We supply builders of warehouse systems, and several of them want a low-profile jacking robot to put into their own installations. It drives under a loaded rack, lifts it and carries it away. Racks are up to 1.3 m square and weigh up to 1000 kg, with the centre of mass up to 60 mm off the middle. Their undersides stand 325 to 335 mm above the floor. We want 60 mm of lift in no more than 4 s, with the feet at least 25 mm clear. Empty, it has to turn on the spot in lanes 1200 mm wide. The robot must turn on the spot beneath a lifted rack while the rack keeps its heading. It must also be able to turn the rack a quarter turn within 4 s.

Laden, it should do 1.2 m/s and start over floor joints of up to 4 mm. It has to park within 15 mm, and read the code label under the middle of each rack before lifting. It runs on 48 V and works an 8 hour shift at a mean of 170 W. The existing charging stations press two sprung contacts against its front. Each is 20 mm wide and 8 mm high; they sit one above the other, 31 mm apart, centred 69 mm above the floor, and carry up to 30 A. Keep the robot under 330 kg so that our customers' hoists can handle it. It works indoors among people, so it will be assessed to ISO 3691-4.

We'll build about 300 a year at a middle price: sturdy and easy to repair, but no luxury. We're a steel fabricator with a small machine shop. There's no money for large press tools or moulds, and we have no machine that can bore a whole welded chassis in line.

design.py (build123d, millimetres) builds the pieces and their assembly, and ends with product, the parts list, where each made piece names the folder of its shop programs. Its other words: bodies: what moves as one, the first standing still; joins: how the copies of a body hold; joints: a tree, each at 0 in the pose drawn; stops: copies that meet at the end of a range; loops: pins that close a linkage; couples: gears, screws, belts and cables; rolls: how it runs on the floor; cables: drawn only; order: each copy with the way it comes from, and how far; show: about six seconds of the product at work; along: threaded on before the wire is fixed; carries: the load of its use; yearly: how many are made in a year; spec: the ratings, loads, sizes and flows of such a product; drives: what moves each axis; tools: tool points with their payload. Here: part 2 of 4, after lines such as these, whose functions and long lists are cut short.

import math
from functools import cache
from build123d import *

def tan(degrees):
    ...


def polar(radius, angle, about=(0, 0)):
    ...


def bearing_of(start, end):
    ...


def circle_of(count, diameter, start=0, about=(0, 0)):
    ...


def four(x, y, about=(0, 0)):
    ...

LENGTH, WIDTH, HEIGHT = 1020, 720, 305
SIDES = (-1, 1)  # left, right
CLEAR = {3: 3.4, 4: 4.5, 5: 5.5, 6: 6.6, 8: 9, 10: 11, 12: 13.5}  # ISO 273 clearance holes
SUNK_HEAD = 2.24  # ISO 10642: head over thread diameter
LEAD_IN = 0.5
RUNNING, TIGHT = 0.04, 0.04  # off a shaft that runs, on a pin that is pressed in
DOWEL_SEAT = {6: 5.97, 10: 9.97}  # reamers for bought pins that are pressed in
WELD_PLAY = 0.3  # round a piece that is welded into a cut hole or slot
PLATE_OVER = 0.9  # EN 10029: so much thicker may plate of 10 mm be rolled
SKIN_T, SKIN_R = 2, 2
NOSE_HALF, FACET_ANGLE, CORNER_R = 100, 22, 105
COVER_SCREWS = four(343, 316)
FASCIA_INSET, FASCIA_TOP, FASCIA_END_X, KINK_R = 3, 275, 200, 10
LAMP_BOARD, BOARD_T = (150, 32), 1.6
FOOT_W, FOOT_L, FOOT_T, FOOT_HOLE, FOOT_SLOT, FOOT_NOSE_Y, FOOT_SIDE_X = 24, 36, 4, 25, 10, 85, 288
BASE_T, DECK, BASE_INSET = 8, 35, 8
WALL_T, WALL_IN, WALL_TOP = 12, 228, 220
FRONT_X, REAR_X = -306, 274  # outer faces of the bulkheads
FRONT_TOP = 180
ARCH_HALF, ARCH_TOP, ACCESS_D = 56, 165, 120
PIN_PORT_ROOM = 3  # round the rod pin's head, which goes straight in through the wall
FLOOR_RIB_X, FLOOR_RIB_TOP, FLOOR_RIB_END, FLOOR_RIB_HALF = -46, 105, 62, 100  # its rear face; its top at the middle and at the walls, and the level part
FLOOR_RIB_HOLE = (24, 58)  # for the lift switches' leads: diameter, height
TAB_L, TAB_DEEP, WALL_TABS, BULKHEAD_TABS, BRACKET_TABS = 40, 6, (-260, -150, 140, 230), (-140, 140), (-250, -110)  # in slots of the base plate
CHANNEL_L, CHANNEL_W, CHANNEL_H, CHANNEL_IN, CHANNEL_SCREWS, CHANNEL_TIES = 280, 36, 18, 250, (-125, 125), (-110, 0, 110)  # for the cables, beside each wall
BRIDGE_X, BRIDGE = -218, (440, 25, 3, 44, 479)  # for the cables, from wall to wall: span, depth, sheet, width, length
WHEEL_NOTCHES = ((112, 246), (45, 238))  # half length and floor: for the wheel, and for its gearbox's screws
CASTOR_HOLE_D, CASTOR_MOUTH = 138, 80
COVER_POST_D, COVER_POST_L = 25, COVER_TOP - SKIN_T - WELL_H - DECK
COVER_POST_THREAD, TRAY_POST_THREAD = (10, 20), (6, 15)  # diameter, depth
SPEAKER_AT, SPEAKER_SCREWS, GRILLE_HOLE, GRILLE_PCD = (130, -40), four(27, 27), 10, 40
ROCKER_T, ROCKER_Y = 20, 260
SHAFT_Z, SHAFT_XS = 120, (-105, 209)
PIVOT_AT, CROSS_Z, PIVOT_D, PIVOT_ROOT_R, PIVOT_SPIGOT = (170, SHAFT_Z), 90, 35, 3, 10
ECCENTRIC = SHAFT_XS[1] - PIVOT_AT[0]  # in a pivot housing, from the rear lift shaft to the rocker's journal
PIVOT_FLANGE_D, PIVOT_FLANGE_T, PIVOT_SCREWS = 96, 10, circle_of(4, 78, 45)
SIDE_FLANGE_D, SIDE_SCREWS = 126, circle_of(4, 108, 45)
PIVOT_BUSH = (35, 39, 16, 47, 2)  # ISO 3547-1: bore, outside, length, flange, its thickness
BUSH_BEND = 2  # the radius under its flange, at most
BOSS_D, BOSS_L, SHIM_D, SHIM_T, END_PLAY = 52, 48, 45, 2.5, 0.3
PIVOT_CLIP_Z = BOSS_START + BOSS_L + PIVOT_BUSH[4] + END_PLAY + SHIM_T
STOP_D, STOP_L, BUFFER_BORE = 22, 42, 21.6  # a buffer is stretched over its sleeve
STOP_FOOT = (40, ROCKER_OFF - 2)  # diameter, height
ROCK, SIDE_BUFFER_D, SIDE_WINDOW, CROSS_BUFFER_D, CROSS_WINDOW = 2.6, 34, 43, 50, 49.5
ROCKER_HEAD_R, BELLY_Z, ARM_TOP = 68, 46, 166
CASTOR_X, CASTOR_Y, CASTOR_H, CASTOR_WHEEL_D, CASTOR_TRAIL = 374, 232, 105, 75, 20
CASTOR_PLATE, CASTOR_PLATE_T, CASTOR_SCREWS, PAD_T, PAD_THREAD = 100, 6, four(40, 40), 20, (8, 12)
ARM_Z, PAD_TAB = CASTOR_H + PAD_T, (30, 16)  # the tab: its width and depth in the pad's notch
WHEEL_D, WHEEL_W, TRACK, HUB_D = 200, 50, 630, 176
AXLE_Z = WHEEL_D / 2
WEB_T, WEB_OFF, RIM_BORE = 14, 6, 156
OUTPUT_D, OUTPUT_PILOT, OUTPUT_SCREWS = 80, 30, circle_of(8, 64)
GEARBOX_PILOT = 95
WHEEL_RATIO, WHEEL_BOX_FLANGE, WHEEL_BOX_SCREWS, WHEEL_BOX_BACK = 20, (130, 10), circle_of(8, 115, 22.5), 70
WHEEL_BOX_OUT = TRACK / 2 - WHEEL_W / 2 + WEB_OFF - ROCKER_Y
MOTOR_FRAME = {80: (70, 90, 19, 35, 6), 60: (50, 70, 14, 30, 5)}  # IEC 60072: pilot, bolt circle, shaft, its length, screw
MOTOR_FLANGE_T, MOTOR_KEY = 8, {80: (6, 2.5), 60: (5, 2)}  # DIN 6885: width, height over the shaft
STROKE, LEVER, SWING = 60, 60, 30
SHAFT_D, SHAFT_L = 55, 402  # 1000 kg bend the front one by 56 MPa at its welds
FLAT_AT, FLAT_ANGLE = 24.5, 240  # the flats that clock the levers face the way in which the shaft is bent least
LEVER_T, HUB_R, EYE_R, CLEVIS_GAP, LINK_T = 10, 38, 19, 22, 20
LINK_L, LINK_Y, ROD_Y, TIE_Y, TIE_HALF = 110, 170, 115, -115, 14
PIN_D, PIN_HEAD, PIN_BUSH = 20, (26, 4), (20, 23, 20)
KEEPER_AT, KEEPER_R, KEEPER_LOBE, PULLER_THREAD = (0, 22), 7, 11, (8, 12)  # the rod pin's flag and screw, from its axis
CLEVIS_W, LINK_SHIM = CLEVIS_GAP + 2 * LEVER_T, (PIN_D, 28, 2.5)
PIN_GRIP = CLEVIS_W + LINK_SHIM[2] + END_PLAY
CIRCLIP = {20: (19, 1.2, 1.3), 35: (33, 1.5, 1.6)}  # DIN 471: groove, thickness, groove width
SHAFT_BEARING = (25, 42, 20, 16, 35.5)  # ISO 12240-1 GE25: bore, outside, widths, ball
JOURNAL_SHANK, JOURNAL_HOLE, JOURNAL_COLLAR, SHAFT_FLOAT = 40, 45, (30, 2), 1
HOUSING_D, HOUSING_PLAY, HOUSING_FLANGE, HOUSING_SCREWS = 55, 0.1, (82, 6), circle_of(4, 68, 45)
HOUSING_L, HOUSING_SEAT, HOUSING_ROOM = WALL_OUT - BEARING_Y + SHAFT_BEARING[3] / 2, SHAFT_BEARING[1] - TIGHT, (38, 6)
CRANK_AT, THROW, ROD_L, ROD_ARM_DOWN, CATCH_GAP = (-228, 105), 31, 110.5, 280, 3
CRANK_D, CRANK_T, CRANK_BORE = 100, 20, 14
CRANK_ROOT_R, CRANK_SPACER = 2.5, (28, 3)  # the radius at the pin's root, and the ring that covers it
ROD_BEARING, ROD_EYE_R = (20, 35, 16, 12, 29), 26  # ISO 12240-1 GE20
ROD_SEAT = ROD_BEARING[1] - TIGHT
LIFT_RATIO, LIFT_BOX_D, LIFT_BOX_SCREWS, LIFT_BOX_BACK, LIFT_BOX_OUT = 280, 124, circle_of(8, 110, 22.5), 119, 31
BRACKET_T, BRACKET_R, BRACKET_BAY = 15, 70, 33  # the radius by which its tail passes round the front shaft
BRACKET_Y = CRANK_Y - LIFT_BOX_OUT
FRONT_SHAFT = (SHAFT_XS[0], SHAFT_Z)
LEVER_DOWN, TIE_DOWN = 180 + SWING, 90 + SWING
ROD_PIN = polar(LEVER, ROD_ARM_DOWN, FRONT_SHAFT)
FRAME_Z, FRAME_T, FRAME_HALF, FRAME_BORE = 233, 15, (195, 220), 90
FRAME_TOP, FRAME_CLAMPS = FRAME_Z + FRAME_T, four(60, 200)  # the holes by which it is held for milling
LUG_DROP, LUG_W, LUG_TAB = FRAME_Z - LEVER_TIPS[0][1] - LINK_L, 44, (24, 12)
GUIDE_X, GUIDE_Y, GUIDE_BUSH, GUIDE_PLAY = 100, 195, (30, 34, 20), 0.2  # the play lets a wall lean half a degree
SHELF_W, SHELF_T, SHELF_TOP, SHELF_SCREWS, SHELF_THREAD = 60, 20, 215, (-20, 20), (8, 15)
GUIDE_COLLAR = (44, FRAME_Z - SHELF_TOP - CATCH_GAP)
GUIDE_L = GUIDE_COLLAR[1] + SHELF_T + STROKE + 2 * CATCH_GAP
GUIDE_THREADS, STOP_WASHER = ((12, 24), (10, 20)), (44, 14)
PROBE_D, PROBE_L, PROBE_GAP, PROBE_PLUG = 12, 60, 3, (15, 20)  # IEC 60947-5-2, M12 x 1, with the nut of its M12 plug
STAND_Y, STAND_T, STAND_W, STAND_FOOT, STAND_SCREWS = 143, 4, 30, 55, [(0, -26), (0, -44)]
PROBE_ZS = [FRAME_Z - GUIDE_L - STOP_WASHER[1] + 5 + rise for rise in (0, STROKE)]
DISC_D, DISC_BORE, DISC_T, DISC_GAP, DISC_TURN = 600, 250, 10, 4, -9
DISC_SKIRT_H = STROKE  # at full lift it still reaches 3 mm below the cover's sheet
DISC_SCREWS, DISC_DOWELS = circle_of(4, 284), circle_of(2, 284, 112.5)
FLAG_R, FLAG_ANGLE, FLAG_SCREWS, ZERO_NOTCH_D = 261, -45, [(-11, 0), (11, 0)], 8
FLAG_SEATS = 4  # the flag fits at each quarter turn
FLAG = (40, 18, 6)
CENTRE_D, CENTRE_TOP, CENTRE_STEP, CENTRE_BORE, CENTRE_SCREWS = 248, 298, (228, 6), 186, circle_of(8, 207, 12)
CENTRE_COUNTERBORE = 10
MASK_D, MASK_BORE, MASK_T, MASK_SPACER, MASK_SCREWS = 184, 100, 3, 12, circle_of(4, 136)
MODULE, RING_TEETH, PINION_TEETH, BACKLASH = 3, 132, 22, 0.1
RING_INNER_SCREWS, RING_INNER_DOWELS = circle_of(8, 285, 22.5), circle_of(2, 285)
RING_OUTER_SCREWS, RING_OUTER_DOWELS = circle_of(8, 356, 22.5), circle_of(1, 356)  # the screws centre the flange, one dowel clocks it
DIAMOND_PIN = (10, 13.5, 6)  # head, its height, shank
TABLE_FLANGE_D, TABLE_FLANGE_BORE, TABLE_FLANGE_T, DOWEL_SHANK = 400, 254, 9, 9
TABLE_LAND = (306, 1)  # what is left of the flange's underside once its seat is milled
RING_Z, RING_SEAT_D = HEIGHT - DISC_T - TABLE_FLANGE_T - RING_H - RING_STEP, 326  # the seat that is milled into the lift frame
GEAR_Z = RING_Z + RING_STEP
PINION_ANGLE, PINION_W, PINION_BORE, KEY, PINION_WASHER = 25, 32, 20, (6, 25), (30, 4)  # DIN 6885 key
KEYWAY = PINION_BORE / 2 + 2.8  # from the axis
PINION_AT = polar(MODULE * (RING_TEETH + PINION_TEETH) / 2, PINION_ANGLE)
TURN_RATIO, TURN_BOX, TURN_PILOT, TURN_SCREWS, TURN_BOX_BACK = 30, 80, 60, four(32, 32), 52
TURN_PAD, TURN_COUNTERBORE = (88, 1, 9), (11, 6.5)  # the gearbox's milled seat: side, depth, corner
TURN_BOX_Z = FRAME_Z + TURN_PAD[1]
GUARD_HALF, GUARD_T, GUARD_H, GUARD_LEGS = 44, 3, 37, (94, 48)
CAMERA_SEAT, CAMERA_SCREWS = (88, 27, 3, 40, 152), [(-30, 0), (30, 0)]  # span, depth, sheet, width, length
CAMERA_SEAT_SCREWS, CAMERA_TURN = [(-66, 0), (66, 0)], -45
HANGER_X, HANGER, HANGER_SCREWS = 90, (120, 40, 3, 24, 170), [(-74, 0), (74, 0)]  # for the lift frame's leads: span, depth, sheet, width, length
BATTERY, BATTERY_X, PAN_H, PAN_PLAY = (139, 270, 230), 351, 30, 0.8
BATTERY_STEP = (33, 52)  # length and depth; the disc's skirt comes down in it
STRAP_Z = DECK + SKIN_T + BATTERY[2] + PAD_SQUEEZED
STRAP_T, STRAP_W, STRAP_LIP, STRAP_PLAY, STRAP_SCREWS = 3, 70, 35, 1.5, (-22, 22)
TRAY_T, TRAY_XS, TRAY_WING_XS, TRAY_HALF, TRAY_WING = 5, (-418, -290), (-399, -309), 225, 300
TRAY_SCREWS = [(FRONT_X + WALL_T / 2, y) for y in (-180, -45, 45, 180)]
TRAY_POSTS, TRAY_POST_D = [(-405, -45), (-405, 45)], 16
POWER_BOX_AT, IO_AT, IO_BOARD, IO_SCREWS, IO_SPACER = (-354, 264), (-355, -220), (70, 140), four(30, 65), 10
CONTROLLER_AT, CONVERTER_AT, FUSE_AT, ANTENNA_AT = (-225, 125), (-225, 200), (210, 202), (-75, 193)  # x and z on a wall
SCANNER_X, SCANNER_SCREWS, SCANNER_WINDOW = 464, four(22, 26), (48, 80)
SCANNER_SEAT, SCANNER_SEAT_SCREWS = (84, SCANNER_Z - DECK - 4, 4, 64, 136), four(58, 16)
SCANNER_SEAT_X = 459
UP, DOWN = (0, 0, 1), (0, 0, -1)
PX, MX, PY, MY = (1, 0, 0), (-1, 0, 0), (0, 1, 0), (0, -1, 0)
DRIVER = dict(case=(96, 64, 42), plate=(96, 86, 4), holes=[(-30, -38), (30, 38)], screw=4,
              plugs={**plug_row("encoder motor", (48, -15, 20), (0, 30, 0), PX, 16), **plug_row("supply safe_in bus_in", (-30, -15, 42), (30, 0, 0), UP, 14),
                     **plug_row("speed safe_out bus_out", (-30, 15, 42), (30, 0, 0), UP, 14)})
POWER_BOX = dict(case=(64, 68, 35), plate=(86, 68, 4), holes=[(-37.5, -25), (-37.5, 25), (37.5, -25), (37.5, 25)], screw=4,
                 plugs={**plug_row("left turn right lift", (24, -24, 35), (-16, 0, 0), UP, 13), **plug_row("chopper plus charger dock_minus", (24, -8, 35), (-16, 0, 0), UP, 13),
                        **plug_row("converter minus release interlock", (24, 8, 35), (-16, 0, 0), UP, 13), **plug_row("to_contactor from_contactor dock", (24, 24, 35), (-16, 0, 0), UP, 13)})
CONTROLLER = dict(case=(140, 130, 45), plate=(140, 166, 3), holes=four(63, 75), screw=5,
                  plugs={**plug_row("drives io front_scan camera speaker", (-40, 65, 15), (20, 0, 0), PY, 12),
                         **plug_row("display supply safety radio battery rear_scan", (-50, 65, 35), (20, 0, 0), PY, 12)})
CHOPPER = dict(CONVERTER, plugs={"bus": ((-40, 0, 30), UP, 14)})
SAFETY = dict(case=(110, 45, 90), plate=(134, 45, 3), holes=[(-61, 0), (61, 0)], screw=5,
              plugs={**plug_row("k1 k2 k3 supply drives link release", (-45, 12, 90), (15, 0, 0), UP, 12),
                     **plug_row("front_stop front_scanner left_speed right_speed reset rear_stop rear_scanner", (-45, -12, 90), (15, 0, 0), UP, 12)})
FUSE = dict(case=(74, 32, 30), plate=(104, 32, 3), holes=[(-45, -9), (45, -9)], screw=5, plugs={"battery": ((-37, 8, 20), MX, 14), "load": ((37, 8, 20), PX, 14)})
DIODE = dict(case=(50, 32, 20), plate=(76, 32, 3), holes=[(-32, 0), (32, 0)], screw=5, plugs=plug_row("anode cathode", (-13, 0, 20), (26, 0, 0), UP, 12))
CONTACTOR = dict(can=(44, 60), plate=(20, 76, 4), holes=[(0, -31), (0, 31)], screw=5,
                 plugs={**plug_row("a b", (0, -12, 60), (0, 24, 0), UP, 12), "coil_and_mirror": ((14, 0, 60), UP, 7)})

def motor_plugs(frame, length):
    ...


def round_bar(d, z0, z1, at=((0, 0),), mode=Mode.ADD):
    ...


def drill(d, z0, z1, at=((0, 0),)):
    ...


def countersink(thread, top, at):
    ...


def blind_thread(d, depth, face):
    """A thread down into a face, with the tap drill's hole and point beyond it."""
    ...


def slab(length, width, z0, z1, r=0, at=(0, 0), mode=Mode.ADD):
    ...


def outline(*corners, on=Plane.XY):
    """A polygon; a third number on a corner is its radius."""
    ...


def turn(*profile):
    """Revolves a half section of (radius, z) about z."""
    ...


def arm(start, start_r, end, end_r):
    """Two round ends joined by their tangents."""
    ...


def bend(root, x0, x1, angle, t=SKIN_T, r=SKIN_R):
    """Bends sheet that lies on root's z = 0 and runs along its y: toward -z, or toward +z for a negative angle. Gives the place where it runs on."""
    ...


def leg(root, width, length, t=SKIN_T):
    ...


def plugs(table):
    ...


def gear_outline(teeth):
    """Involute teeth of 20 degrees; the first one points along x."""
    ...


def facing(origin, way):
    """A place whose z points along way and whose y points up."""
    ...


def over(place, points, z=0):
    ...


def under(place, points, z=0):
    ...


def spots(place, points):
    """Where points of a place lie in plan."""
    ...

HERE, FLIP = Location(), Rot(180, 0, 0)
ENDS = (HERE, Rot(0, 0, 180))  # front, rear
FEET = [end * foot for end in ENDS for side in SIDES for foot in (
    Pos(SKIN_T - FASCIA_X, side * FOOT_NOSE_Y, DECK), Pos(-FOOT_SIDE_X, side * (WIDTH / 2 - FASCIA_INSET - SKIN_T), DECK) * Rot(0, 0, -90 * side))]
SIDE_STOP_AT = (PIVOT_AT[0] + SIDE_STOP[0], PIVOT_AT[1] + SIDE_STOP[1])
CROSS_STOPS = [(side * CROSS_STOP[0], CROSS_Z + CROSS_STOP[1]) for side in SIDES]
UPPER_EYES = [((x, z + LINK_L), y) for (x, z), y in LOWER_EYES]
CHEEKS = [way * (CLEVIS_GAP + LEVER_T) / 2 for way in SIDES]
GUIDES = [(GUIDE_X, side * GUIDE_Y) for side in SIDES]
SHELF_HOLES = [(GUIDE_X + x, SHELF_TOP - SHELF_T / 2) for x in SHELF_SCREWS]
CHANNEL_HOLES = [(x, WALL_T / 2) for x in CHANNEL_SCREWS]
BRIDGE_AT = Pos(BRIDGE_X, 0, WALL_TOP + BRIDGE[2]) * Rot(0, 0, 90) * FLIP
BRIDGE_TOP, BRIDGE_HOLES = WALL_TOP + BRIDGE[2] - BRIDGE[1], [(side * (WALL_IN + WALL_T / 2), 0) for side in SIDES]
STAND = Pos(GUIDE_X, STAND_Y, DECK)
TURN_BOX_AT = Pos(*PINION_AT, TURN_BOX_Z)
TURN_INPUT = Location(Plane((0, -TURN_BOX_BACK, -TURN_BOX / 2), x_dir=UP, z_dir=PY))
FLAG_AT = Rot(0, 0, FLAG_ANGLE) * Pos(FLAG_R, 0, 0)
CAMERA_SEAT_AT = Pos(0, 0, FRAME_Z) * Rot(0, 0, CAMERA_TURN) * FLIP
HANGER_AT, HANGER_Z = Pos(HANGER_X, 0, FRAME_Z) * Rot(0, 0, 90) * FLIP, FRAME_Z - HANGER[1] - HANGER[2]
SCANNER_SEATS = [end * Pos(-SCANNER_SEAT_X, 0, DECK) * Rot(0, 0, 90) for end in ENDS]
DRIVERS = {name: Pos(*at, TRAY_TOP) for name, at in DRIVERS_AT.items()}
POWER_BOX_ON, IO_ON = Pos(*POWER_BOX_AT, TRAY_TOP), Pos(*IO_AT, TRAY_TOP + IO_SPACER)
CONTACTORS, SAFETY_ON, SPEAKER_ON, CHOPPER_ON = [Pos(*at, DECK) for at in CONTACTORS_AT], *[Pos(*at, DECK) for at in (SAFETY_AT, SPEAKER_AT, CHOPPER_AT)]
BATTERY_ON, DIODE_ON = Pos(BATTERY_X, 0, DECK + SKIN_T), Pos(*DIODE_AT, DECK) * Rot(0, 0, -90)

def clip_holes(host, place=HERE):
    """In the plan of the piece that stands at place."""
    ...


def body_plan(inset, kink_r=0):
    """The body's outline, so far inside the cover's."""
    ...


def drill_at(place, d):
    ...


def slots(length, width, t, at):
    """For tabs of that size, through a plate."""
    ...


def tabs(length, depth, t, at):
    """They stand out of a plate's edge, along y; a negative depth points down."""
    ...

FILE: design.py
def make_base_plate():
    with BuildPart() as base:
        with BuildSketch():
            add(body_plan(BASE_INSET, KINK_R))
            for notch_half, notch_y in WHEEL_NOTCHES:
                with Locations(*[(0, side * (notch_y + WIDTH / 4)) for side in SIDES]):
                    RectangleRounded(2 * notch_half, WIDTH / 2, 12, mode=Mode.SUBTRACT)
            for x, y in four(CASTOR_X, CASTOR_Y):
                with Locations(Pos(x, y) * Rot(0, 0, bearing_of((0, 0), (math.copysign(1, x), math.copysign(tan(FACET_ANGLE), y))))):
                    Circle(CASTOR_HOLE_D / 2, mode=Mode.SUBTRACT)
                    Rectangle(CASTOR_HOLE_D, CASTOR_MOUTH, align=(Align.MIN, Align.CENTER), mode=Mode.SUBTRACT)
        extrude(amount=BASE_T)
        wall_y, bracket_y = WALL_IN + WALL_T / 2, BRACKET_Y + BRACKET_T / 2
        slots(TAB_L, WALL_T, BASE_T, [(x, side * wall_y) for x in WALL_TABS for side in SIDES])
        slots(WALL_T, TAB_L, BASE_T, [(x, y) for x in (FRONT_X + WALL_T / 2, FLOOR_RIB_X - WALL_T / 2, REAR_X - WALL_T / 2) for y in BULKHEAD_TABS])
        slots(TAB_L, BRACKET_T, BASE_T, [(x, bracket_y) for x in BRACKET_TABS])
        drill(GRILLE_HOLE, 0, BASE_T, [SPEAKER_AT, *circle_of(8, GRILLE_PCD, 0, SPEAKER_AT)])
        drill(24, 0, BASE_T, GUIDES)  # for the key of the stop washers' screws
        drill(4, 0, BASE_T, spots(SPEAKER_ON, SPEAKER_SCREWS))
        drill(5, 0, BASE_T, [p for place in CONTACTORS for p in spots(place, CONTACTOR["holes"])] + spots(SAFETY_ON, SAFETY["holes"]) + spots(CHOPPER_ON, CHOPPER["holes"])
              + spots(DIODE_ON, DIODE["holes"]) + spots(STAND, STAND_SCREWS))
        drill(6, 0, BASE_T, [p for foot in FEET for p in spots(foot, [(FOOT_HOLE, 0)])] + [p for seat in SCANNER_SEATS for p in spots(seat, SCANNER_SEAT_SCREWS)])
        for thread, points in ((10, COVER_SCREWS), (6, TRAY_POSTS)):
            with Locations(*under(HERE, points)):
                CounterSinkHole(CLEAR[thread] / 2, SUNK_HEAD * thread / 2, counter_sink_angle=90)
    return base.part


def pivot_seat(d, at, screws, stops):
    drill(d, 0, WALL_T, [at])
    drill(8, 0, WALL_T, spots(Pos(*at), screws))
    drill(10, 0, WALL_T, stops)


def make_side_wall():
    """The same on both sides; x is the robot's x and y its height. Its foot runs on to the floor rib, and an ear at the rear carries the rocker's stop."""
    stop_x, stop_z = SIDE_STOP_AT
    ear = STOP_FOOT[0] / 2 + 2
    keeper = spots(Pos(*ROD_PIN) * Rot(0, 0, ROD_ARM_DOWN), [KEEPER_AT])[0]
    with BuildPart() as wall:
        extrude(outline((FRONT_X, DECK), (FLOOR_RIB_X, DECK), (FLOOR_RIB_X, FLOOR_RIB_END), (-ARCH_HALF, FLOOR_RIB_END + 20, 40), (-ARCH_HALF, ARCH_TOP, 40), (ARCH_HALF, ARCH_TOP, 40),
                        (ARCH_HALF, DECK), (REAR_X, DECK), (REAR_X, stop_z - ear, 8), (stop_x + ear, stop_z - ear, 20), (stop_x + ear, stop_z + ear, 20), (REAR_X, stop_z + ear, 8),
                        (REAR_X, WALL_TOP, 6), (FRONT_X, WALL_TOP, 6)), WALL_T)
        tabs(TAB_L, -TAB_DEEP, WALL_T, [(x, DECK) for x in WALL_TABS])
        drill(ACCESS_D, 0, WALL_T, [CRANK_AT])
        extrude(arm(ROD_PIN, PIN_HEAD[0] / 2 + PIN_PORT_ROOM, keeper, KEEPER_R + PIN_PORT_ROOM), WALL_T, mode=Mode.SUBTRACT)
        drill(HOUSING_D, 0, WALL_T, [FRONT_SHAFT])
        drill(5, 0, WALL_T, spots(Pos(*FRONT_SHAFT), HOUSING_SCREWS))
        pivot_seat(HOUSING_D, (SHAFT_XS[1], SHAFT_Z), SIDE_SCREWS, [SIDE_STOP_AT])
        for z in (0, WALL_T):
            lead_in(wall, HOUSING_D, z)
        drill(CLEAR[8], 0, WALL_T, SHELF_HOLES)
        drill(5, 0, WALL_T, spots(Pos(*CONTROLLER_AT), CONTROLLER["holes"]) + spots(Pos(*FUSE_AT), FUSE["holes"]))
        drill(10, 0, WALL_T, [ANTENNA_AT])
        edge_holes(4, 10, WALL_TOP, (BRIDGE_X, *CHANNEL_SCREWS))
    return wall.part


def edge_holes(thread, depth, top, xs):
    for x in xs:
        blind_thread(thread, depth, Location(Plane((x, top, WALL_T / 2), z_dir=PY)))


def make_front_bulkhead():
    with BuildPart() as bulkhead:
        extrude(outline((-WALL_IN, DECK), (WALL_IN, DECK), (WALL_IN, FRONT_TOP), (-WALL_IN, FRONT_TOP)), WALL_T)
        tabs(TAB_L, -TAB_DEEP, WALL_T, [(x, DECK) for x in BULKHEAD_TABS])
        pivot_seat(PIVOT_D, (0, CROSS_Z), PIVOT_SCREWS, CROSS_STOPS)
        lead_in(bulkhead, PIVOT_D, WALL_T)
        edge_holes(6, 14, FRONT_TOP, [y for _, y in TRAY_SCREWS])
    return bulkhead.part


def make_rear_bulkhead():
    with BuildPart() as bulkhead:
        extrude(outline((-WALL_IN, DECK), (WALL_IN, DECK), (WALL_IN, WALL_TOP), (-WALL_IN, WALL_TOP)), WALL_T)
        tabs(TAB_L, -TAB_DEEP, WALL_T, [(x, DECK) for x in BULKHEAD_TABS])
        for x in (-135, 0, 135):  # lightening windows
            slab(100, 110, 0, WALL_T, 25, (x, SHAFT_Z), Mode.SUBTRACT)
        edge_holes(6, 14, WALL_TOP, STRAP_SCREWS)
    return bulkhead.part


def make_floor_rib():
    """Takes the gearbox bracket's tail to both walls. Its ends pass under the wheel gearboxes."""
    half = [(WALL_IN, DECK), (WALL_IN, FLOOR_RIB_END), (WALL_IN - 25, FLOOR_RIB_END, 40), (FLOOR_RIB_HALF, FLOOR_RIB_TOP, 60)]
    with BuildPart() as rib:
        extrude(outline(*half, *[(-x, *rest) for x, *rest in half[::-1]]), WALL_T)
        tabs(TAB_L, -TAB_DEEP, WALL_T, [(x, DECK) for x in BULKHEAD_TABS])
        drill(FLOOR_RIB_HOLE[0], 0, WALL_T, [(0, FLOOR_RIB_HOLE[1])])
    return rib.part


def make_gearbox_bracket():
    """A beam from the front bulkhead to the floor rib, so that the rod's pull doesn't bend the base plate."""
    back, reach, foot, top = FRONT_X + WALL_T - CRANK_AT[0], FLOOR_RIB_X - WALL_T - CRANK_AT[0], DECK - CRANK_AT[1], BRACKET_R
    bay_x, tail = (shaft - crank - BRACKET_BAY for shaft, crank in zip(FRONT_SHAFT, CRANK_AT))
    with BuildPart() as bracket:
        extrude(outline((back, foot), (reach, foot), (reach, tail), (bay_x, tail, BRACKET_BAY), (bay_x, top, 50), (back, top)), BRACKET_T)
        tabs(TAB_L, -TAB_DEEP, BRACKET_T, [(x - CRANK_AT[0], foot) for x in BRACKET_TABS])
        drill(GEARBOX_PILOT, 0, BRACKET_T)
        lead_in(bracket, GEARBOX_PILOT, BRACKET_T)
        drill(CLEAR[8], 0, BRACKET_T, LIFT_BOX_SCREWS)
    return bracket.part


def shelf_outline(stock=0):
    half, back = SHELF_W / 2, WALL_IN - GUIDE_Y + stock
    return outline((-half, back), (-half, -half, 20), (half, -half, 20), (half, back))


def make_guide_shelf():
    """Screwed to the wall by its milled back."""
    with BuildPart() as shelf:
        extrude(shelf_outline(), SHELF_T)
        drill(GUIDE_BUSH[1], 0, SHELF_T)
        lead_in(shelf, GUIDE_BUSH[1], SHELF_T)
        for x in SHELF_SCREWS:
            blind_thread(*SHELF_THREAD, Location(Plane((x, WALL_IN - GUIDE_Y, SHELF_T / 2), z_dir=PY)))
    return shelf.part


def make_cable_channel():
    """Hangs outside a side wall, whose inner top edge is its x axis, and keeps the leads that run along the robot below the disc's skirt and off the wheel."""
    ends, corner = (-CHANNEL_L / 2, CHANNEL_L / 2), SKIN_T + SKIN_R
    with BuildPart() as channel:
        edge = leg(HERE, CHANNEL_L, CHANNEL_IN - WALL_IN - SKIN_R)
        floor = bend(leg(bend(edge, *ends, 90), CHANNEL_L, CHANNEL_H - 2 * corner), *ends, -90)
        leg(bend(leg(floor, CHANNEL_L, CHANNEL_W - 2 * corner), *ends, -90), CHANNEL_L, CHANNEL_H - corner)
        drill(CLEAR[4], 0, SKIN_T, CHANNEL_HOLES)
        drill(5, -CHANNEL_H, 0, spots(floor, [(x, y) for x in CHANNEL_TIES for y in (8, 20)]))  # for the loom's ties
    return channel.part


def lead_in(piece, d, z, width=LEAD_IN):
    """Chamfers the mouths of all bores of that diameter in the face at z."""
    chamfer([e for e in piece.edges().filter_by(GeomType.CIRCLE) if abs(e.radius - d / 2) < 0.001 and abs(e.arc_center.Z - z) < 0.001], width)


def tapped_post(d, length, thread, depth):
    with BuildPart() as post:
        round_bar(d, 0, length)
        blind_thread(thread, depth, Pos(0, 0, length))
        blind_thread(thread, depth, FLIP)
    return post.part


def make_cover_post():
    """A long eye bolt in place of each cover screw lifts the robot."""
    return tapped_post(COVER_POST_D, COVER_POST_L, *COVER_POST_THREAD)


def make_tray_post():
    return tapped_post(TRAY_POST_D, FRONT_TOP - DECK, *TRAY_POST_THREAD)


def make_battery_pan():
    length, width = (size + 2 * (PAN_PLAY - SKIN_R) for size in BATTERY[:2])
    with BuildPart() as pan:
        slab(length, width, 0, SKIN_T)
        for angle, out, along in ((0, width, length), (90, length, width), (180, width, length), (270, length, width)):
            edge = Rot(0, 0, angle) * Pos(0, out / 2, 0)
            leg(bend(edge, 12 - along / 2, along / 2 - 12, -90), along - 24, PAN_H - SKIN_T - SKIN_R)
        drill(12, 0, SKIN_T, four(40, 100))  # plug welds
    return pan.part


def make_battery_strap():
    """Its origin lies on the middle of the rear bulkhead's top. It passes under the disc's skirt, and then climbs the battery's step."""
    front, ends = BATTERY_X - BATTERY[0] / 2 - (REAR_X - WALL_T / 2), (-STRAP_W / 2, STRAP_W / 2)
    with BuildPart() as strap:
        edge = leg(Rot(0, 0, -90) * Pos(0, -11, 0), STRAP_W, 11 + front + BATTERY_STEP[0] - STRAP_PLAY - 2 * STRAP_T, STRAP_T)
        edge = leg(bend(edge, *ends, -90, STRAP_T, STRAP_T), STRAP_W, STRAP_Z - WALL_TOP - 3 * STRAP_T, STRAP_T)
        edge = leg(bend(edge, *ends, 90, STRAP_T, STRAP_T), STRAP_W, BATTERY[0] - BATTERY_STEP[0] + 2 * (STRAP_PLAY - STRAP_T), STRAP_T)
        leg(bend(edge, *ends, 90, STRAP_T, STRAP_T), STRAP_W, STRAP_LIP, STRAP_T)
        drill(CLEAR[6], 0, STRAP_T, [(0, y) for y in STRAP_SCREWS])
    return strap.part


def make_driver_tray():
    (front, rear), (wing_front, wing_rear) = TRAY_XS, TRAY_WING_XS
    half = [(rear, TRAY_HALF - 5, 3), (wing_rear, TRAY_HALF - 5, 3), (wing_rear, TRAY_WING, 6), (wing_front, TRAY_WING, 6), (wing_front, TRAY_HALF + 20, 6), (front, TRAY_HALF, 6)]
    with BuildPart() as tray:
        extrude(outline(*half, *[(x, -y, r) for x, y, r in half[::-1]]), TRAY_T)
        drill(CLEAR[6], 0, TRAY_T, TRAY_SCREWS)
        countersink(6, TRAY_T, TRAY_POSTS)
        drill(4, 0, TRAY_T, [p for place in DRIVERS.values() for p in spots(place, DRIVER["holes"])] + spots(POWER_BOX_ON, POWER_BOX["holes"]))
        drill(3, 0, TRAY_T, spots(IO_ON, IO_SCREWS))
        drill(5, 0, TRAY_T, clip_holes("Driver tray-1"))
    return tray.part


def make_io_board():
    with BuildPart() as board:
        slab(*IO_BOARD, 0, BOARD_T)
        drill(3.2, 0, BOARD_T, IO_SCREWS)
    return board.part


def hat_bracket(span, depth, t, width, length, web_holes, web_d, foot_holes, foot_d):
    """Two feet on z = 0 and a web whose underside is depth above them; bends of radius t."""
    with BuildPart() as bracket:
        for end in ENDS:
            edge = leg(Pos(0, 0, depth) * end * Rot(0, 0, -90), width, span / 2 - 2 * t, t)
            edge = leg(bend(edge, -width / 2, width / 2, 90, t, t), width, depth - 3 * t, t)
            leg(bend(edge, -width / 2, width / 2, -90, t, t), width, (length - span) / 2 - t, t)
        drill(web_d, depth, depth + t, web_holes)
        drill(foot_d, 0, t, foot_holes)
    return bracket.part


def make_scanner_bracket():
    return hat_bracket(*SCANNER_SEAT, [(y, x + SCANNER_X - SCANNER_SEAT_X) for x, y in SCANNER_SCREWS], CLEAR[4], SCANNER_SEAT_SCREWS, CLEAR[6])


def make_camera_bracket():
    return hat_bracket(*CAMERA_SEAT, CAMERA_SCREWS, CLEAR[4], CAMERA_SEAT_SCREWS, CLEAR[5])


def make_cable_bridge():
    """The leads that move with the rockers and the lift are clipped to it, so that none flexes at a driver's plug."""
    return hat_bracket(*BRIDGE, clip_holes("Cable bridge-1", BRIDGE_AT), 5, BRIDGE_HOLES, CLEAR[4])


def make_cable_hanger():
    """Holds the lift frame's leads in the middle of the robot, where no lever swings, and so low that the stroke hardly changes their span."""
    return hat_bracket(*HANGER, clip_holes("Cable hanger-1", HANGER_AT), 5, HANGER_SCREWS, CLEAR[5])


def make_sensor_stand():
    """Its origin lies on the base plate, under the upright's face toward the guide post."""
    with BuildPart() as stand:
        edge = leg(Pos(0, -STAND_FOOT, 0), STAND_W, STAND_FOOT - 2 * STAND_T, STAND_T)
        leg(bend(edge, -STAND_W / 2, STAND_W / 2, -90, STAND_T, STAND_T), STAND_W, PROBE_ZS[1] + STAND_W / 2 - DECK - 2 * STAND_T, STAND_T)
        drill(CLEAR[5], 0, STAND_T, STAND_SCREWS)
        for z in PROBE_ZS:
            drill_at(facing((0, 0, z - DECK), PY), PROBE_D)
    return stand.part


# ---------------------------------------------------------------- suspension and wheels

def make_side_rocker():
    """The same on both sides; x is the robot's x and y its height."""
    knee, tip = CASTOR_X - CASTOR_HOLE_D / 2, CASTOR_X + CASTOR_PLATE / 2 - 12
    with BuildPart() as rocker:
        with BuildSketch():
            add(outline((0, BELLY_Z), (knee + 35, BELLY_Z, 36), (knee + 3, ARM_Z, 8), (tip, ARM_Z), (tip, ARM_Z + 20, 8), (knee, ARM_TOP, 60), (0, ARM_TOP)))
            with Locations((0, AXLE_Z)):
                Circle(ROCKER_HEAD_R)
        extrude(amount=ROCKER_T)
        tabs(PAD_TAB[0], -PAD_TAB[1], ROCKER_T, [(CASTOR_X, ARM_Z)])
        drill(GEARBOX_PILOT, 0, ROCKER_T, [(0, AXLE_Z)])
        for z in (0, ROCKER_T):
            lead_in(rocker, GEARBOX_PILOT, z)
        drill(6, 0, ROCKER_T, spots(Pos(0, AXLE_Z), WHEEL_BOX_SCREWS))
        drill(BOSS_D + WELD_PLAY, 0, ROCKER_T, [PIVOT_AT])
        drill(SIDE_WINDOW, 0, ROCKER_T, [SIDE_STOP_AT])
    return rocker.part


def make_cross_rocker():
    knee, tip = CASTOR_Y - CASTOR_HOLE_D / 2, CASTOR_Y + CASTOR_PLATE / 2 - 8
    half = [(knee - 25, BELLY_Z, 10), (knee - 6, ARM_Z, 15), (tip, ARM_Z), (tip, ARM_Z + 20, 8), (knee, ARM_TOP, 60)]
    with BuildPart() as rocker:
        extrude(outline(*half, *[(-x, *rest) for x, *rest in half[::-1]]), ROCKER_T)
        tabs(PAD_TAB[0], -PAD_TAB[1], ROCKER_T, [(side * CASTOR_Y, ARM_Z) for side in SIDES])
        drill(BOSS_D + WELD_PLAY, 0, ROCKER_T, [(0, CROSS_Z)])
        drill(CROSS_WINDOW, 0, ROCKER_T, CROSS_STOPS)
    return rocker.part


def make_castor_pad():
    """Its threads are blind from below, for the rocker's arm is welded on over two of them."""
    with BuildPart() as pad:
        slab(CASTOR_PLATE, CASTOR_PLATE, 0, PAD_T, 10)
        slots(2 * ROCKER_T, PAD_TAB[0], PAD_T, [(ROCKER_Y - CASTOR_Y + ROCKER_T, 0)])
        for face in under(HERE, CASTOR_SCREWS):
            blind_thread(*PAD_THREAD, face)
    return pad.part


def make_rocker_boss():
    """The chamfers of its bore take the radius under the bushes' flanges."""
    with BuildPart() as boss:
        round_bar(BOSS_D, 0, BOSS_L)
        chamfer(boss.edges().filter_by(GeomType.CIRCLE), LEAD_IN)
        drill(PIVOT_BUSH[1], 0, BOSS_L)
        for z in (0, BOSS_L):
            lead_in(boss, PIVOT_BUSH[1], z, BUSH_BEND)
    return boss.part


def clip_end(d, z, beyond):
    """A pin's end from its circlip groove, whose outer flank lies a clip's thickness past z."""
    groove, t, width = CIRCLIP[d]
    r, start, end = (d - RUNNING) / 2, z + t - width, z + t + beyond
    return [(r, start), (groove / 2, start), (groove / 2, z + t), (r, z + t), (r, end - 1), (r - 1, end), (0, end)]


def pivot_flange(d):
    """From the face that bears on the chassis."""
    return [(d / 2 - LEAD_IN, 0), (d / 2, LEAD_IN), (d / 2, PIVOT_FLANGE_T), (0, PIVOT_FLANGE_T)]


def pivot_journal(x):
    """On the flange, so far off its axis. The radius at its root lies inside the bend of the bush's flange."""
    r = (PIVOT_D - RUNNING) / 2
    section = [(0, 0), (r + PIVOT_ROOT_R + 1, 0), (r + PIVOT_ROOT_R + 1, PIVOT_FLANGE_T), (r, PIVOT_FLANGE_T, PIVOT_ROOT_R), *clip_end(PIVOT_D, PIVOT_CLIP_Z, 4)]
    revolve(outline(*[(x + radius, *rest) for radius, *rest in section], on=Plane.XZ), Axis((x, 0, 0), UP))


def cup_profile():
    """The spigot that goes in through a side wall, with the seat of a shaft's bearing; z points out of the wall."""
    r, seat, room_r = (HOUSING_D - HOUSING_PLAY) / 2, HOUSING_SEAT / 2, HOUSING_ROOM[0] / 2
    shoulder = SHAFT_BEARING[3] - HOUSING_L
    floor = shoulder + HOUSING_ROOM[1]
    return [(0, floor), (room_r, floor), (room_r, shoulder), (seat, shoulder), (seat, LEAD_IN - HOUSING_L), (seat + LEAD_IN, -HOUSING_L), (r - 1, -HOUSING_L), (r, 1 - HOUSING_L), (r, 0)]


def make_pivot_pin():
    spigot = (PIVOT_D - RUNNING) / 2
    with BuildPart() as pin:
        turn((0, -PIVOT_SPIGOT), (spigot - 1, -PIVOT_SPIGOT), (spigot, 1 - PIVOT_SPIGOT), (spigot, 0), *pivot_flange(PIVOT_FLANGE_D))
        pivot_journal(0)
        drill(CLEAR[8], 0, PIVOT_FLANGE_T, PIVOT_SCREWS)
    return pin.part


def make_pivot_housing():
    """Carries the rear lift shaft inside the wall, and a side rocker outside it and further forward."""
    with BuildPart() as housing:
        turn(*cup_profile(), *pivot_flange(SIDE_FLANGE_D))
        pivot_journal(ECCENTRIC)
        drill(CLEAR[8], 0, PIVOT_FLANGE_T, SIDE_SCREWS)
    return housing.part


def washer(d, bore, length):
    with BuildPart() as piece:
        round_bar(d, 0, length)
        chamfer(piece.edges().filter_by(GeomType.CIRCLE).sort_by(Axis.Z)[-1], LEAD_IN)
        drill(bore, 0, length)
    return piece.part


def make_stop_sleeve():
    """Its wide foot keeps it from tipping when a wheel hangs over a dip."""
    bore, r, foot_r, foot_h = CLEAR[10] / 2, STOP_D / 2, STOP_FOOT[0] / 2, STOP_FOOT[1]
    with BuildPart() as stop:
        turn((bore, 0), (foot_r, 0), (foot_r, foot_h - LEAD_IN), (foot_r - LEAD_IN, foot_h), (r, foot_h), (r, STOP_L - LEAD_IN), (r - LEAD_IN, STOP_L), (bore, STOP_L))
    return stop.part


def buffer(d):
    with BuildPart() as ring:
        round_bar(d, STOP_FOOT[1], STOP_L)
        drill(BUFFER_BORE, STOP_FOOT[1], STOP_L)
    return ring.part


def make_side_buffer():
    """Cushions the end of a side rocker's swing."""
    return buffer(SIDE_BUFFER_D)


def make_cross_buffer():
    """Sits tight in the cross rocker's window, and is its spring."""
    return buffer(CROSS_BUFFER_D)


def make_wheel_hub():
    with BuildPart() as hub:
        round_bar(HUB_D, 0, WHEEL_W)
        drill(RIM_BORE, 0, WEB_OFF)
        drill(RIM_BORE, WEB_OFF + WEB_T, WHEEL_W)
        drill(OUTPUT_PILOT, 0, WHEEL_W)
        lead_in(hub, OUTPUT_PILOT, WEB_OFF)
        drill(CLEAR[8], 0, WHEEL_W, OUTPUT_SCREWS)
        drill(6, 0, WHEEL_W, circle_of(2, 64, 22.5))  # jacking holes
    return hub.part


def make_tyre():
    with BuildPart() as tyre:
        turn((HUB_D / 2, 0), (WHEEL_D / 2 - 3, 0), (WHEEL_D / 2, 3), (WHEEL_D / 2, WHEEL_W - 3), (WHEEL_D / 2 - 3, WHEEL_W), (HUB_D / 2, WHEEL_W))
    return tyre.part

# ---------------------------------------------------------------- lift

def make_lift_shaft():
    """The innermost levers stop against the ends of its flats."""
    start, r = ROD_Y - CLEVIS_W / 2, SHAFT_BEARING[0] / 2
    with BuildPart() as shaft:
        round_bar(SHAFT_D, -SHAFT_L / 2, SHAFT_L / 2)
        for side in SIDES:
            slab(SHAFT_D, SHAFT_D, *sorted((side * start, side * SHAFT_L / 2)), at=(FLAT_AT + SHAFT_D / 2, 0), mode=Mode.SUBTRACT)
            hole = [(0, 0), (r + LEAD_IN, 0), (r, LEAD_IN), (r, JOURNAL_HOLE), (0, JOURNAL_HOLE + r / tan(59))]
            revolve(outline(*[(x, side * (SHAFT_L / 2 - depth)) for x, depth in hole], on=Plane.XZ), Axis.Z, mode=Mode.SUBTRACT)
    return shaft.part


def make_shaft_journal():
    """Pressed into a shaft's end up to its collar, once the levers are welded on."""
    shank, r, (collar_d, collar_t) = (SHAFT_BEARING[0] + TIGHT) / 2, (SHAFT_BEARING[0] - RUNNING) / 2, JOURNAL_COLLAR
    end = collar_t + SHAFT_BEARING[2] + 2 * SHAFT_FLOAT
    with BuildPart() as journal:
        turn((0, -JOURNAL_SHANK), (shank - LEAD_IN, -JOURNAL_SHANK), (shank, 1.5 - JOURNAL_SHANK), (shank, 0), (collar_d / 2, 0), (collar_d / 2, collar_t), (r, collar_t),
             (r, end - 1), (r - 1, end), (0, end))
    return journal.part


def lever(angle, keeper=False):
    """Welded to a shaft in pairs, on their outer faces. The flat in its hole sets it to that angle."""
    screw = (LEVER + KEEPER_AT[0], KEEPER_AT[1])
    with BuildSketch() as hole:
        Circle((SHAFT_D + WELD_PLAY) / 2)
        with Locations(Rot(0, 0, FLAT_ANGLE - angle) * Pos(FLAT_AT + WELD_PLAY / 2, 0)):
            Rectangle(SHAFT_D, SHAFT_D, align=(Align.MIN, Align.CENTER), mode=Mode.SUBTRACT)
    with BuildPart() as plate:
        extrude(arm((0, 0), HUB_R, (LEVER, 0), EYE_R), LEVER_T)
        if keeper:
            extrude(arm((0, 0), HUB_R, screw, KEEPER_LOBE), LEVER_T)
            extrude(arm((LEVER, 0), EYE_R, screw, KEEPER_LOBE), LEVER_T)
            drill(6, 0, LEVER_T, [screw])
        extrude(hole.sketch, LEVER_T, mode=Mode.SUBTRACT)
        drill(PIN_D, 0, LEVER_T, [(LEVER, 0)])
        for z in (0, LEVER_T):
            lead_in(plate, PIN_D, z)
    return plate.part


def make_lever():
    return lever(LEVER_DOWN)


def make_tie_lever():
    return lever(TIE_DOWN)


def make_rod_lever():
    return lever(ROD_ARM_DOWN, keeper=True)


def make_frame_lug():
    with BuildPart() as lug:
        with BuildSketch():
            add(outline((-LUG_W / 2, LUG_DROP), (-EYE_R, 0), (EYE_R, 0), (LUG_W / 2, LUG_DROP)))
            Circle(EYE_R)
        extrude(amount=LEVER_T)
        tabs(*LUG_TAB, LEVER_T, [(0, LUG_DROP)])
        drill(PIN_D, 0, LEVER_T)
        for z in (0, LEVER_T):
            lead_in(lug, PIN_D, z)
    return lug.part


def make_lift_link():
    with BuildPart() as link:
        extrude(arm((0, 0), EYE_R, (LINK_L, 0), EYE_R), LINK_T)
        drill(PIN_BUSH[1], 0, LINK_T, [(0, 0), (LINK_L, 0)])
        lead_in(link, PIN_BUSH[1], LINK_T)
    return link.part


def waisted_rod(length, first_r):
    """A bar with an eye at each end, the far one of EYE_R."""
    with BuildPart() as rod:
        slab(length, 2 * TIE_HALF, 0, LINK_T, at=(length / 2, 0))
        round_bar(2 * first_r, 0, LINK_T)
        round_bar(2 * EYE_R, 0, LINK_T, [(length, 0)])
        fillet([e for e in rod.edges().filter_by(Axis.Z) if abs(abs(e.center().Y) - TIE_HALF) < 0.01], 20)
    return rod.part


def make_tie_rod():
    length = SHAFT_XS[1] - SHAFT_XS[0]
    with BuildPart() as rod:
        add(waisted_rod(length, EYE_R))
        drill(PIN_BUSH[1], 0, LINK_T, [(0, 0), (length, 0)])
        lead_in(rod, PIN_BUSH[1], LINK_T)
    return rod.part


def make_connecting_rod():
    with BuildPart() as rod:
        add(waisted_rod(ROD_L, ROD_EYE_R))
        drill(ROD_SEAT, 0, LINK_T)
        drill(PIN_BUSH[1], 0, LINK_T, [(ROD_L, 0)])
        for d in (ROD_SEAT, PIN_BUSH[1]):
            lead_in(rod, d, LINK_T)
    return rod.part


def make_link_pin():
    """The land under its head is pressed into the outer cheek, so that the bush does the turning."""
    head_r, head_t, land_r = PIN_HEAD[0] / 2, PIN_HEAD[1], (PIN_D + TIGHT) / 2
    with BuildPart() as pin:
        turn((0, -head_t), (head_r - LEAD_IN, -head_t), (head_r, LEAD_IN - head_t), (head_r, 0), (land_r, 0), (land_r, LEVER_T - 1.5), ((PIN_D - RUNNING) / 2, LEVER_T - 0.5),
             *clip_end(PIN_D, PIN_GRIP, 3))
    return pin.part


def make_rod_pin():
    """Slides in by hand, for it is fitted inside the chassis. A screw through its flag holds it, and its head is tapped for a handle or puller."""
    r, head_t, end = (PIN_D - RUNNING) / 2, PIN_HEAD[1], CLEVIS_W + 4
    with BuildPart() as pin:
        turn((0, 0), (r, 0), (r, end - 1.5), (r - 1.5, end), (0, end))
        extrude(arm((0, 0), PIN_HEAD[0] / 2, KEEPER_AT, KEEPER_R), -head_t)
        drill(CLEAR[6], -head_t, 0, [KEEPER_AT])
        blind_thread(*PULLER_THREAD, Pos(0, 0, -head_t) * FLIP)
    return pin.part


def make_shaft_housing():
    rim_r, t = HOUSING_FLANGE[0] / 2, HOUSING_FLANGE[1]
    with BuildPart() as housing:
        turn(*cup_profile(), (rim_r, 0), (rim_r, t - LEAD_IN), (rim_r - LEAD_IN, t), (0, t))
        countersink(5, t, HOUSING_SCREWS)
    return housing.part


def make_crank():
    """Disc and pin are one piece. The pin runs into the disc in a radius, for the rod's force turns round it at every stroke."""
    foot, seat = CRANK_SPACER[0] / 2, CRANK_T + CRANK_SPACER[1]
    pin = [(0, 0), (foot, 0), (foot, CRANK_T), ((PIN_D - RUNNING) / 2, CRANK_T, CRANK_ROOT_R), *clip_end(PIN_D, seat + ROD_BEARING[2] + END_PLAY, 3)]
    with BuildPart() as crank:
        round_bar(CRANK_D, 0, CRANK_T)
        revolve(outline(*[(THROW + r, *rest) for r, *rest in pin], on=Plane.XZ), Axis((THROW, 0, 0), UP))
        drill(OUTPUT_PILOT, 0, CRANK_T)
        lead_in(crank, OUTPUT_PILOT, 0)
        drill(CLEAR[8], 0, CRANK_T, OUTPUT_SCREWS[1:])
        drill(CRANK_BORE, CRANK_T - 9, CRANK_T, OUTPUT_SCREWS[1:])
    return crank.part


def make_crank_spacer():
    """The shoulder for the rod's bearing. Its chamfer clears the root of the crank's pin."""
    d, t = CRANK_SPACER
    with BuildPart() as spacer:
        round_bar(d, 0, t)
        drill(PIN_D, 0, t)
        lead_in(spacer, PIN_D, 0, CRANK_ROOT_R)
    return spacer.part


def make_lift_frame():
    (x, y), (px, py), ear = FRAME_HALF, PINION_AT, GUARD_HALF + GUARD_T
    with BuildPart() as frame:
        extrude(outline((-x, -y, 20), (x, -y, 20), (x, py - ear, 10), (px + ear, py - ear, 10), (px + ear, py + ear, 10), (x, py + ear, 10), (x, y, 20), (-x, y, 20),
                        (-x, 18, 15), (-FLAG_R - 16, 18, 12), (-FLAG_R - 16, -18, 12), (-x, -18, 15)), FRAME_T)
        drill(FRAME_BORE, 0, FRAME_T)
        slots(LUG_TAB[0], LEVER_T + 2 * PLATE_OVER, FRAME_T, [(x, y + cheek) for (x, _), y in UPPER_EYES for cheek in CHEEKS])
        drill(RING_SEAT_D, RING_Z - FRAME_Z, FRAME_T)
        slab(TURN_PAD[0], TURN_PAD[0], 0, TURN_PAD[1], TURN_PAD[2], PINION_AT, Mode.SUBTRACT)
        drill(TURN_PILOT, 0, FRAME_T, [PINION_AT])
        lead_in(frame, TURN_PILOT, TURN_PAD[1])
        drill(CLEAR[6], 0, FRAME_T, spots(TURN_BOX_AT, TURN_SCREWS) + FRAME_CLAMPS)
        drill(TURN_COUNTERBORE[0], FRAME_T - TURN_COUNTERBORE[1], FRAME_T, spots(TURN_BOX_AT, TURN_SCREWS))
        drill(8, 0, FRAME_T, RING_INNER_SCREWS)
        for d, at in zip((DOWEL_SEAT[10], DIAMOND_PIN[2]), RING_INNER_DOWELS):
            drill(d, 0, FRAME_T, [at])
        drill(5, 0, FRAME_T, CENTRE_SCREWS + MASK_SCREWS + spots(CAMERA_SEAT_AT, CAMERA_SEAT_SCREWS) + spots(HANGER_AT, HANGER_SCREWS) + clip_holes("Lift frame-1"))
        drill(CLEAR[12], 0, FRAME_T, GUIDES)
        drill(PROBE_D, 0, FRAME_T, [(-FLAG_R, 0)])
    return frame.part


def make_guide_post():
    """Hangs from the lift frame at z = 0; its collar catches the frame while the linkage is unpinned."""
    r, collar_r, collar_t = (GUIDE_BUSH[0] - GUIDE_PLAY) / 2, GUIDE_COLLAR[0] / 2, GUIDE_COLLAR[1]
    with BuildPart() as post:
        turn((0, 0), (collar_r - LEAD_IN, 0), (collar_r, -LEAD_IN), (collar_r, -collar_t), (r, -collar_t), (r, 1 - GUIDE_L), (r - 1, -GUIDE_L), (0, -GUIDE_L))
        blind_thread(*GUIDE_THREADS[0], HERE)
        blind_thread(*GUIDE_THREADS[1], Pos(0, 0, -GUIDE_L) * FLIP)
    return post.part


def make_stop_washer():
    return washer(STOP_WASHER[0], CLEAR[10], STOP_WASHER[1])


# ---------------------------------------------------------------- turntable

def make_pinion():
    with BuildPart() as pinion:
        extrude(gear_outline(PINION_TEETH), PINION_W, dir=UP)
        drill(PINION_BORE, 0, PINION_W)
        lead_in(pinion, PINION_BORE, 0)
        slab(KEYWAY, KEY[0], 0, PINION_W, at=(KEYWAY / 2, 0), mode=Mode.SUBTRACT)
    return pinion.part


def make_pinion_washer():
    return washer(PINION_WASHER[0], CLEAR[6], PINION_WASHER[1])


def make_pinion_guard():
    """Reaches round the pinion up to the ring's teeth, for when the disc is off."""
    with BuildPart() as guard:
        for end, length in zip(ENDS, GUARD_LEGS):
            edge = leg(end, GUARD_H, GUARD_HALF - 2 * GUARD_T, GUARD_T)
            leg(bend(edge, -GUARD_H / 2, GUARD_H / 2, -90, GUARD_T, GUARD_T), GUARD_H, length, GUARD_T)
    return guard.part


def make_turntable_flange():
    """The face that bears on the slewing ring is z = 0."""
    land_d, low = TABLE_LAND[0], -TABLE_LAND[1]
    with BuildPart() as ring:
        round_bar(TABLE_FLANGE_D, 0, TABLE_FLANGE_T)
        round_bar(land_d, low, 0)
        drill(TABLE_FLANGE_BORE, low, TABLE_FLANGE_T)
        countersink(8, TABLE_FLANGE_T, RING_OUTER_SCREWS)
        drill(DOWEL_SEAT[10], 0, TABLE_FLANGE_T, RING_OUTER_DOWELS)
        drill(8, low, TABLE_FLANGE_T, DISC_SCREWS)
        drill(DOWEL_SEAT[6], low, TABLE_FLANGE_T, DISC_DOWELS)
    return ring.part


def make_turntable_disc():
    with BuildPart() as disc:
        round_bar(DISC_D, 0, DISC_T)
        drill(DISC_BORE, 0, DISC_T)
        drill(ZERO_NOTCH_D, 0, DISC_T, [polar(DISC_D / 2, FLAG_ANGLE)])
        countersink(8, DISC_T, DISC_SCREWS)
        drill(CLEAR[6], 0, DISC_T, DISC_DOWELS)  # the pins guide the disc on, the screws centre it
        drill(5, 0, DISC_T, [hole for k in range(FLAG_SEATS) for hole in spots(Rot(0, 0, 360 * k / FLAG_SEATS) * FLAG_AT, FLAG_SCREWS)])
    return disc.part


def make_disc_skirt():
    """Hangs flush under the disc's rim, so that the gap to the cover stays 4 mm over the whole stroke and no hand reaches the ring's teeth."""
    with BuildPart() as skirt:
        round_bar(DISC_D, 0, DISC_SKIRT_H)
        drill(DISC_D - 2 * SKIN_T, 0, DISC_SKIRT_H)
    return skirt.part


def make_zero_flag():
    with BuildPart() as flag:
        slab(*FLAG[:2], 0, FLAG[2], 3)
        countersink(5, FLAG[2], FLAG_SCREWS)
    return flag.part


CENTRE_H = CENTRE_TOP - RING_Z
CENTRE_SEAT = CENTRE_H - CENTRE_STEP[1] - 5  # under the screws' heads


def make_centre_ring():
    with BuildPart() as ring:
        round_bar(CENTRE_D, 0, CENTRE_H)
        drill(CENTRE_BORE, 0, CENTRE_H)
        drill(CENTRE_STEP[0], CENTRE_H - CENTRE_STEP[1], CENTRE_H)
        chamfer([e for e in ring.edges().filter_by(GeomType.CIRCLE) if e.arc_center.Z + e.radius / 100 > CENTRE_H or abs(e.radius - CENTRE_BORE / 2) < 0.01 < e.arc_center.Z], 1)
        drill(CLEAR[5], 0, CENTRE_H, CENTRE_SCREWS)
        drill(CENTRE_COUNTERBORE, CENTRE_SEAT, CENTRE_H, CENTRE_SCREWS)
    return ring.part


def make_camera_mask():
    with BuildPart() as mask:
        round_bar(MASK_D, 0, MASK_T)
        drill(MASK_BORE, 0, MASK_T)
        drill(CLEAR[5], 0, MASK_T, MASK_SCREWS)
    return mask.part


# ---------------------------------------------------------------- bought units

def motor_screws(frame):
    return circle_of(4, MOTOR_FRAME[frame][1], 45)


@cache
def make_motor_case(frame, length):
    """The flange's face is z = 0; stator, brake and encoder lie behind it."""
    pilot, _, shaft, _, screw = MOTOR_FRAME[frame]
    with BuildPart() as case:
        slab(frame, frame, -length, 0, 5)
        with Locations(*[(x, y, -MOTOR_FLANGE_T) for x, y in four(frame / 2, frame / 2)]):
            Box(0.375 * frame, 0.375 * frame, length, align=(Align.CENTER, Align.CENTER, Align.MAX), mode=Mode.SUBTRACT)
        round_bar(pilot - RUNNING, 0, 3)
        plugs(motor_plugs(frame, length))
        drill(CLEAR[screw], -MOTOR_FLANGE_T, 0, motor_screws(frame))
        drill(shaft + 0.1, 10 - length, 3)
        drill(0.55 * frame + 1, 60 - length, -15)
    return case.part


@cache
def make_motor_rotor(frame, length):
    _, _, shaft, shaft_l, _ = MOTOR_FRAME[frame]
    with BuildPart() as rotor:
        round_bar(shaft, 10.2 - length, shaft_l)
        round_bar(0.55 * frame, 60.2 - length, -15.2)
        slab(shaft / 2 + MOTOR_KEY[frame][1], MOTOR_KEY[frame][0], 6, shaft_l - 2, at=(shaft / 4 + MOTOR_KEY[frame][1] / 2, 0))
    return rotor.part


def motor_seat(frame, face):
    """A gearbox's recess and tapped holes for its motor, and the seat of its input bearing, in a face whose z points into the gearbox."""
    pilot, _, _, _, screw = MOTOR_FRAME[frame]
    for d, depth, places in ((pilot, 4, [face]), (screw, 12, over(face, motor_screws(frame))), (0.45 * frame + 8.1, 8.2, [face * Pos(0, 0, 15.9)])):
        with Locations(*places):
            Cylinder(d / 2, depth, align=(Align.CENTER, Align.CENTER, Align.MIN), mode=Mode.SUBTRACT)


def spigot(seat_d, length):
    r = (seat_d - RUNNING) / 2
    turn((0, 0), (r, 0), (r, length - 1), (r - 1, length), (0, length))


def gearbox_inside(back, nose):
    motor_seat(80, Pos(0, 0, -back))
    drill(36.1, -back, 0)
    drill(OUTPUT_D + 0.1, -12, nose)
    drill(OUTPUT_D + 8.1, -12, -2)


def make_wheel_gearbox():
    """The face that bears on the rocker is z = 0."""
    nose = WHEEL_BOX_OUT - 8
    with BuildPart() as box:
        round_bar(WHEEL_BOX_FLANGE[0], -WHEEL_BOX_FLANGE[1], 0)
        round_bar(100, 15 - WHEEL_BOX_BACK, 0)
        slab(80, 80, -WHEEL_BOX_BACK, 15 - WHEEL_BOX_BACK, 5)
        spigot(GEARBOX_PILOT, nose)
        drill(CLEAR[6], -WHEEL_BOX_FLANGE[1], 0, WHEEL_BOX_SCREWS)
        gearbox_inside(WHEEL_BOX_BACK, nose)
    return box.part


def make_lift_gearbox():
    nose = LIFT_BOX_OUT - 8
    with BuildPart() as box:
        round_bar(LIFT_BOX_D, 15 - LIFT_BOX_BACK, 0)
        slab(80, 80, -LIFT_BOX_BACK, 15 - LIFT_BOX_BACK, 5)
        spigot(GEARBOX_PILOT, nose)
        drill(8, -18, 0, LIFT_BOX_SCREWS)
        gearbox_inside(LIFT_BOX_BACK, nose)
    return box.part


def make_gearbox_output(out):
    with BuildPart() as output:
        round_bar(OUTPUT_D, -11.9, out)
        round_bar(OUTPUT_D + 8, -11.9, -2.1)
        round_bar(OUTPUT_PILOT - RUNNING, out, out + 6)
        drill(8, out - 16, out, OUTPUT_SCREWS)
    return output.part


def make_gearbox_input(frame, length):
    """The sun shaft with its keyed hub; z = 0 is the motor's face."""
    _, _, shaft, shaft_l, _ = MOTOR_FRAME[frame]
    with BuildPart() as sun:
        round_bar(0.45 * frame, 5, length)
        round_bar(0.45 * frame + 8, 16, 24)
        drill(shaft, 5, shaft_l + 1)
        slab(shaft / 2 + MOTOR_KEY[frame][1] + 0.3, MOTOR_KEY[frame][0], 5, shaft_l + 1, at=(shaft / 4 + MOTOR_KEY[frame][1] / 2 + 0.15, 0), mode=Mode.SUBTRACT)
    return sun.part


TURN_SHAFT_END = GEAR_Z + PINION_W - TURN_BOX_Z - 0.5
KEY_Z = GEAR_Z + PINION_W / 2


def make_turn_gearbox():
    with BuildPart() as box:
        slab(TURN_BOX, TURN_BOX, -TURN_BOX, 0, 4)
        with Locations(TURN_INPUT):
            Box(60, 60, 14, align=(Align.CENTER, Align.CENTER, Align.MIN))
            Cylinder(27.1 / 2, TURN_BOX_BACK, align=(Align.CENTER, Align.CENTER, Align.MIN), mode=Mode.SUBTRACT)
        spigot(TURN_PILOT, 8)
        drill(28.1, 8 - TURN_BOX, 8)
        drill(44.1, -20, -6)
        drill(6, -16, 0, TURN_SCREWS)
        motor_seat(60, TURN_INPUT)
    return box.part


def make_turn_output():
    with BuildPart() as shaft:
        round_bar(28, 8.1 - TURN_BOX, GEAR_Z - TURN_BOX_Z)
        round_bar(44, -19.9, -6.1)
        round_bar(PINION_BORE - 0.02, 0, TURN_SHAFT_END)
        drill(6, TURN_SHAFT_END - 16, TURN_SHAFT_END)
        with BuildSketch(Plane((PINION_BORE / 2 - 3.5, 0, KEY_Z - TURN_BOX_Z), x_dir=UP, z_dir=PX)):
            SlotOverall(KEY[1], KEY[0])
        extrude(amount=KEY[0], mode=Mode.SUBTRACT)
    return shaft.part


def make_key():
    with BuildPart() as key:
        with BuildSketch():
            SlotOverall(KEY[1], KEY[0])
        extrude(amount=KEY[0])
    return key.part
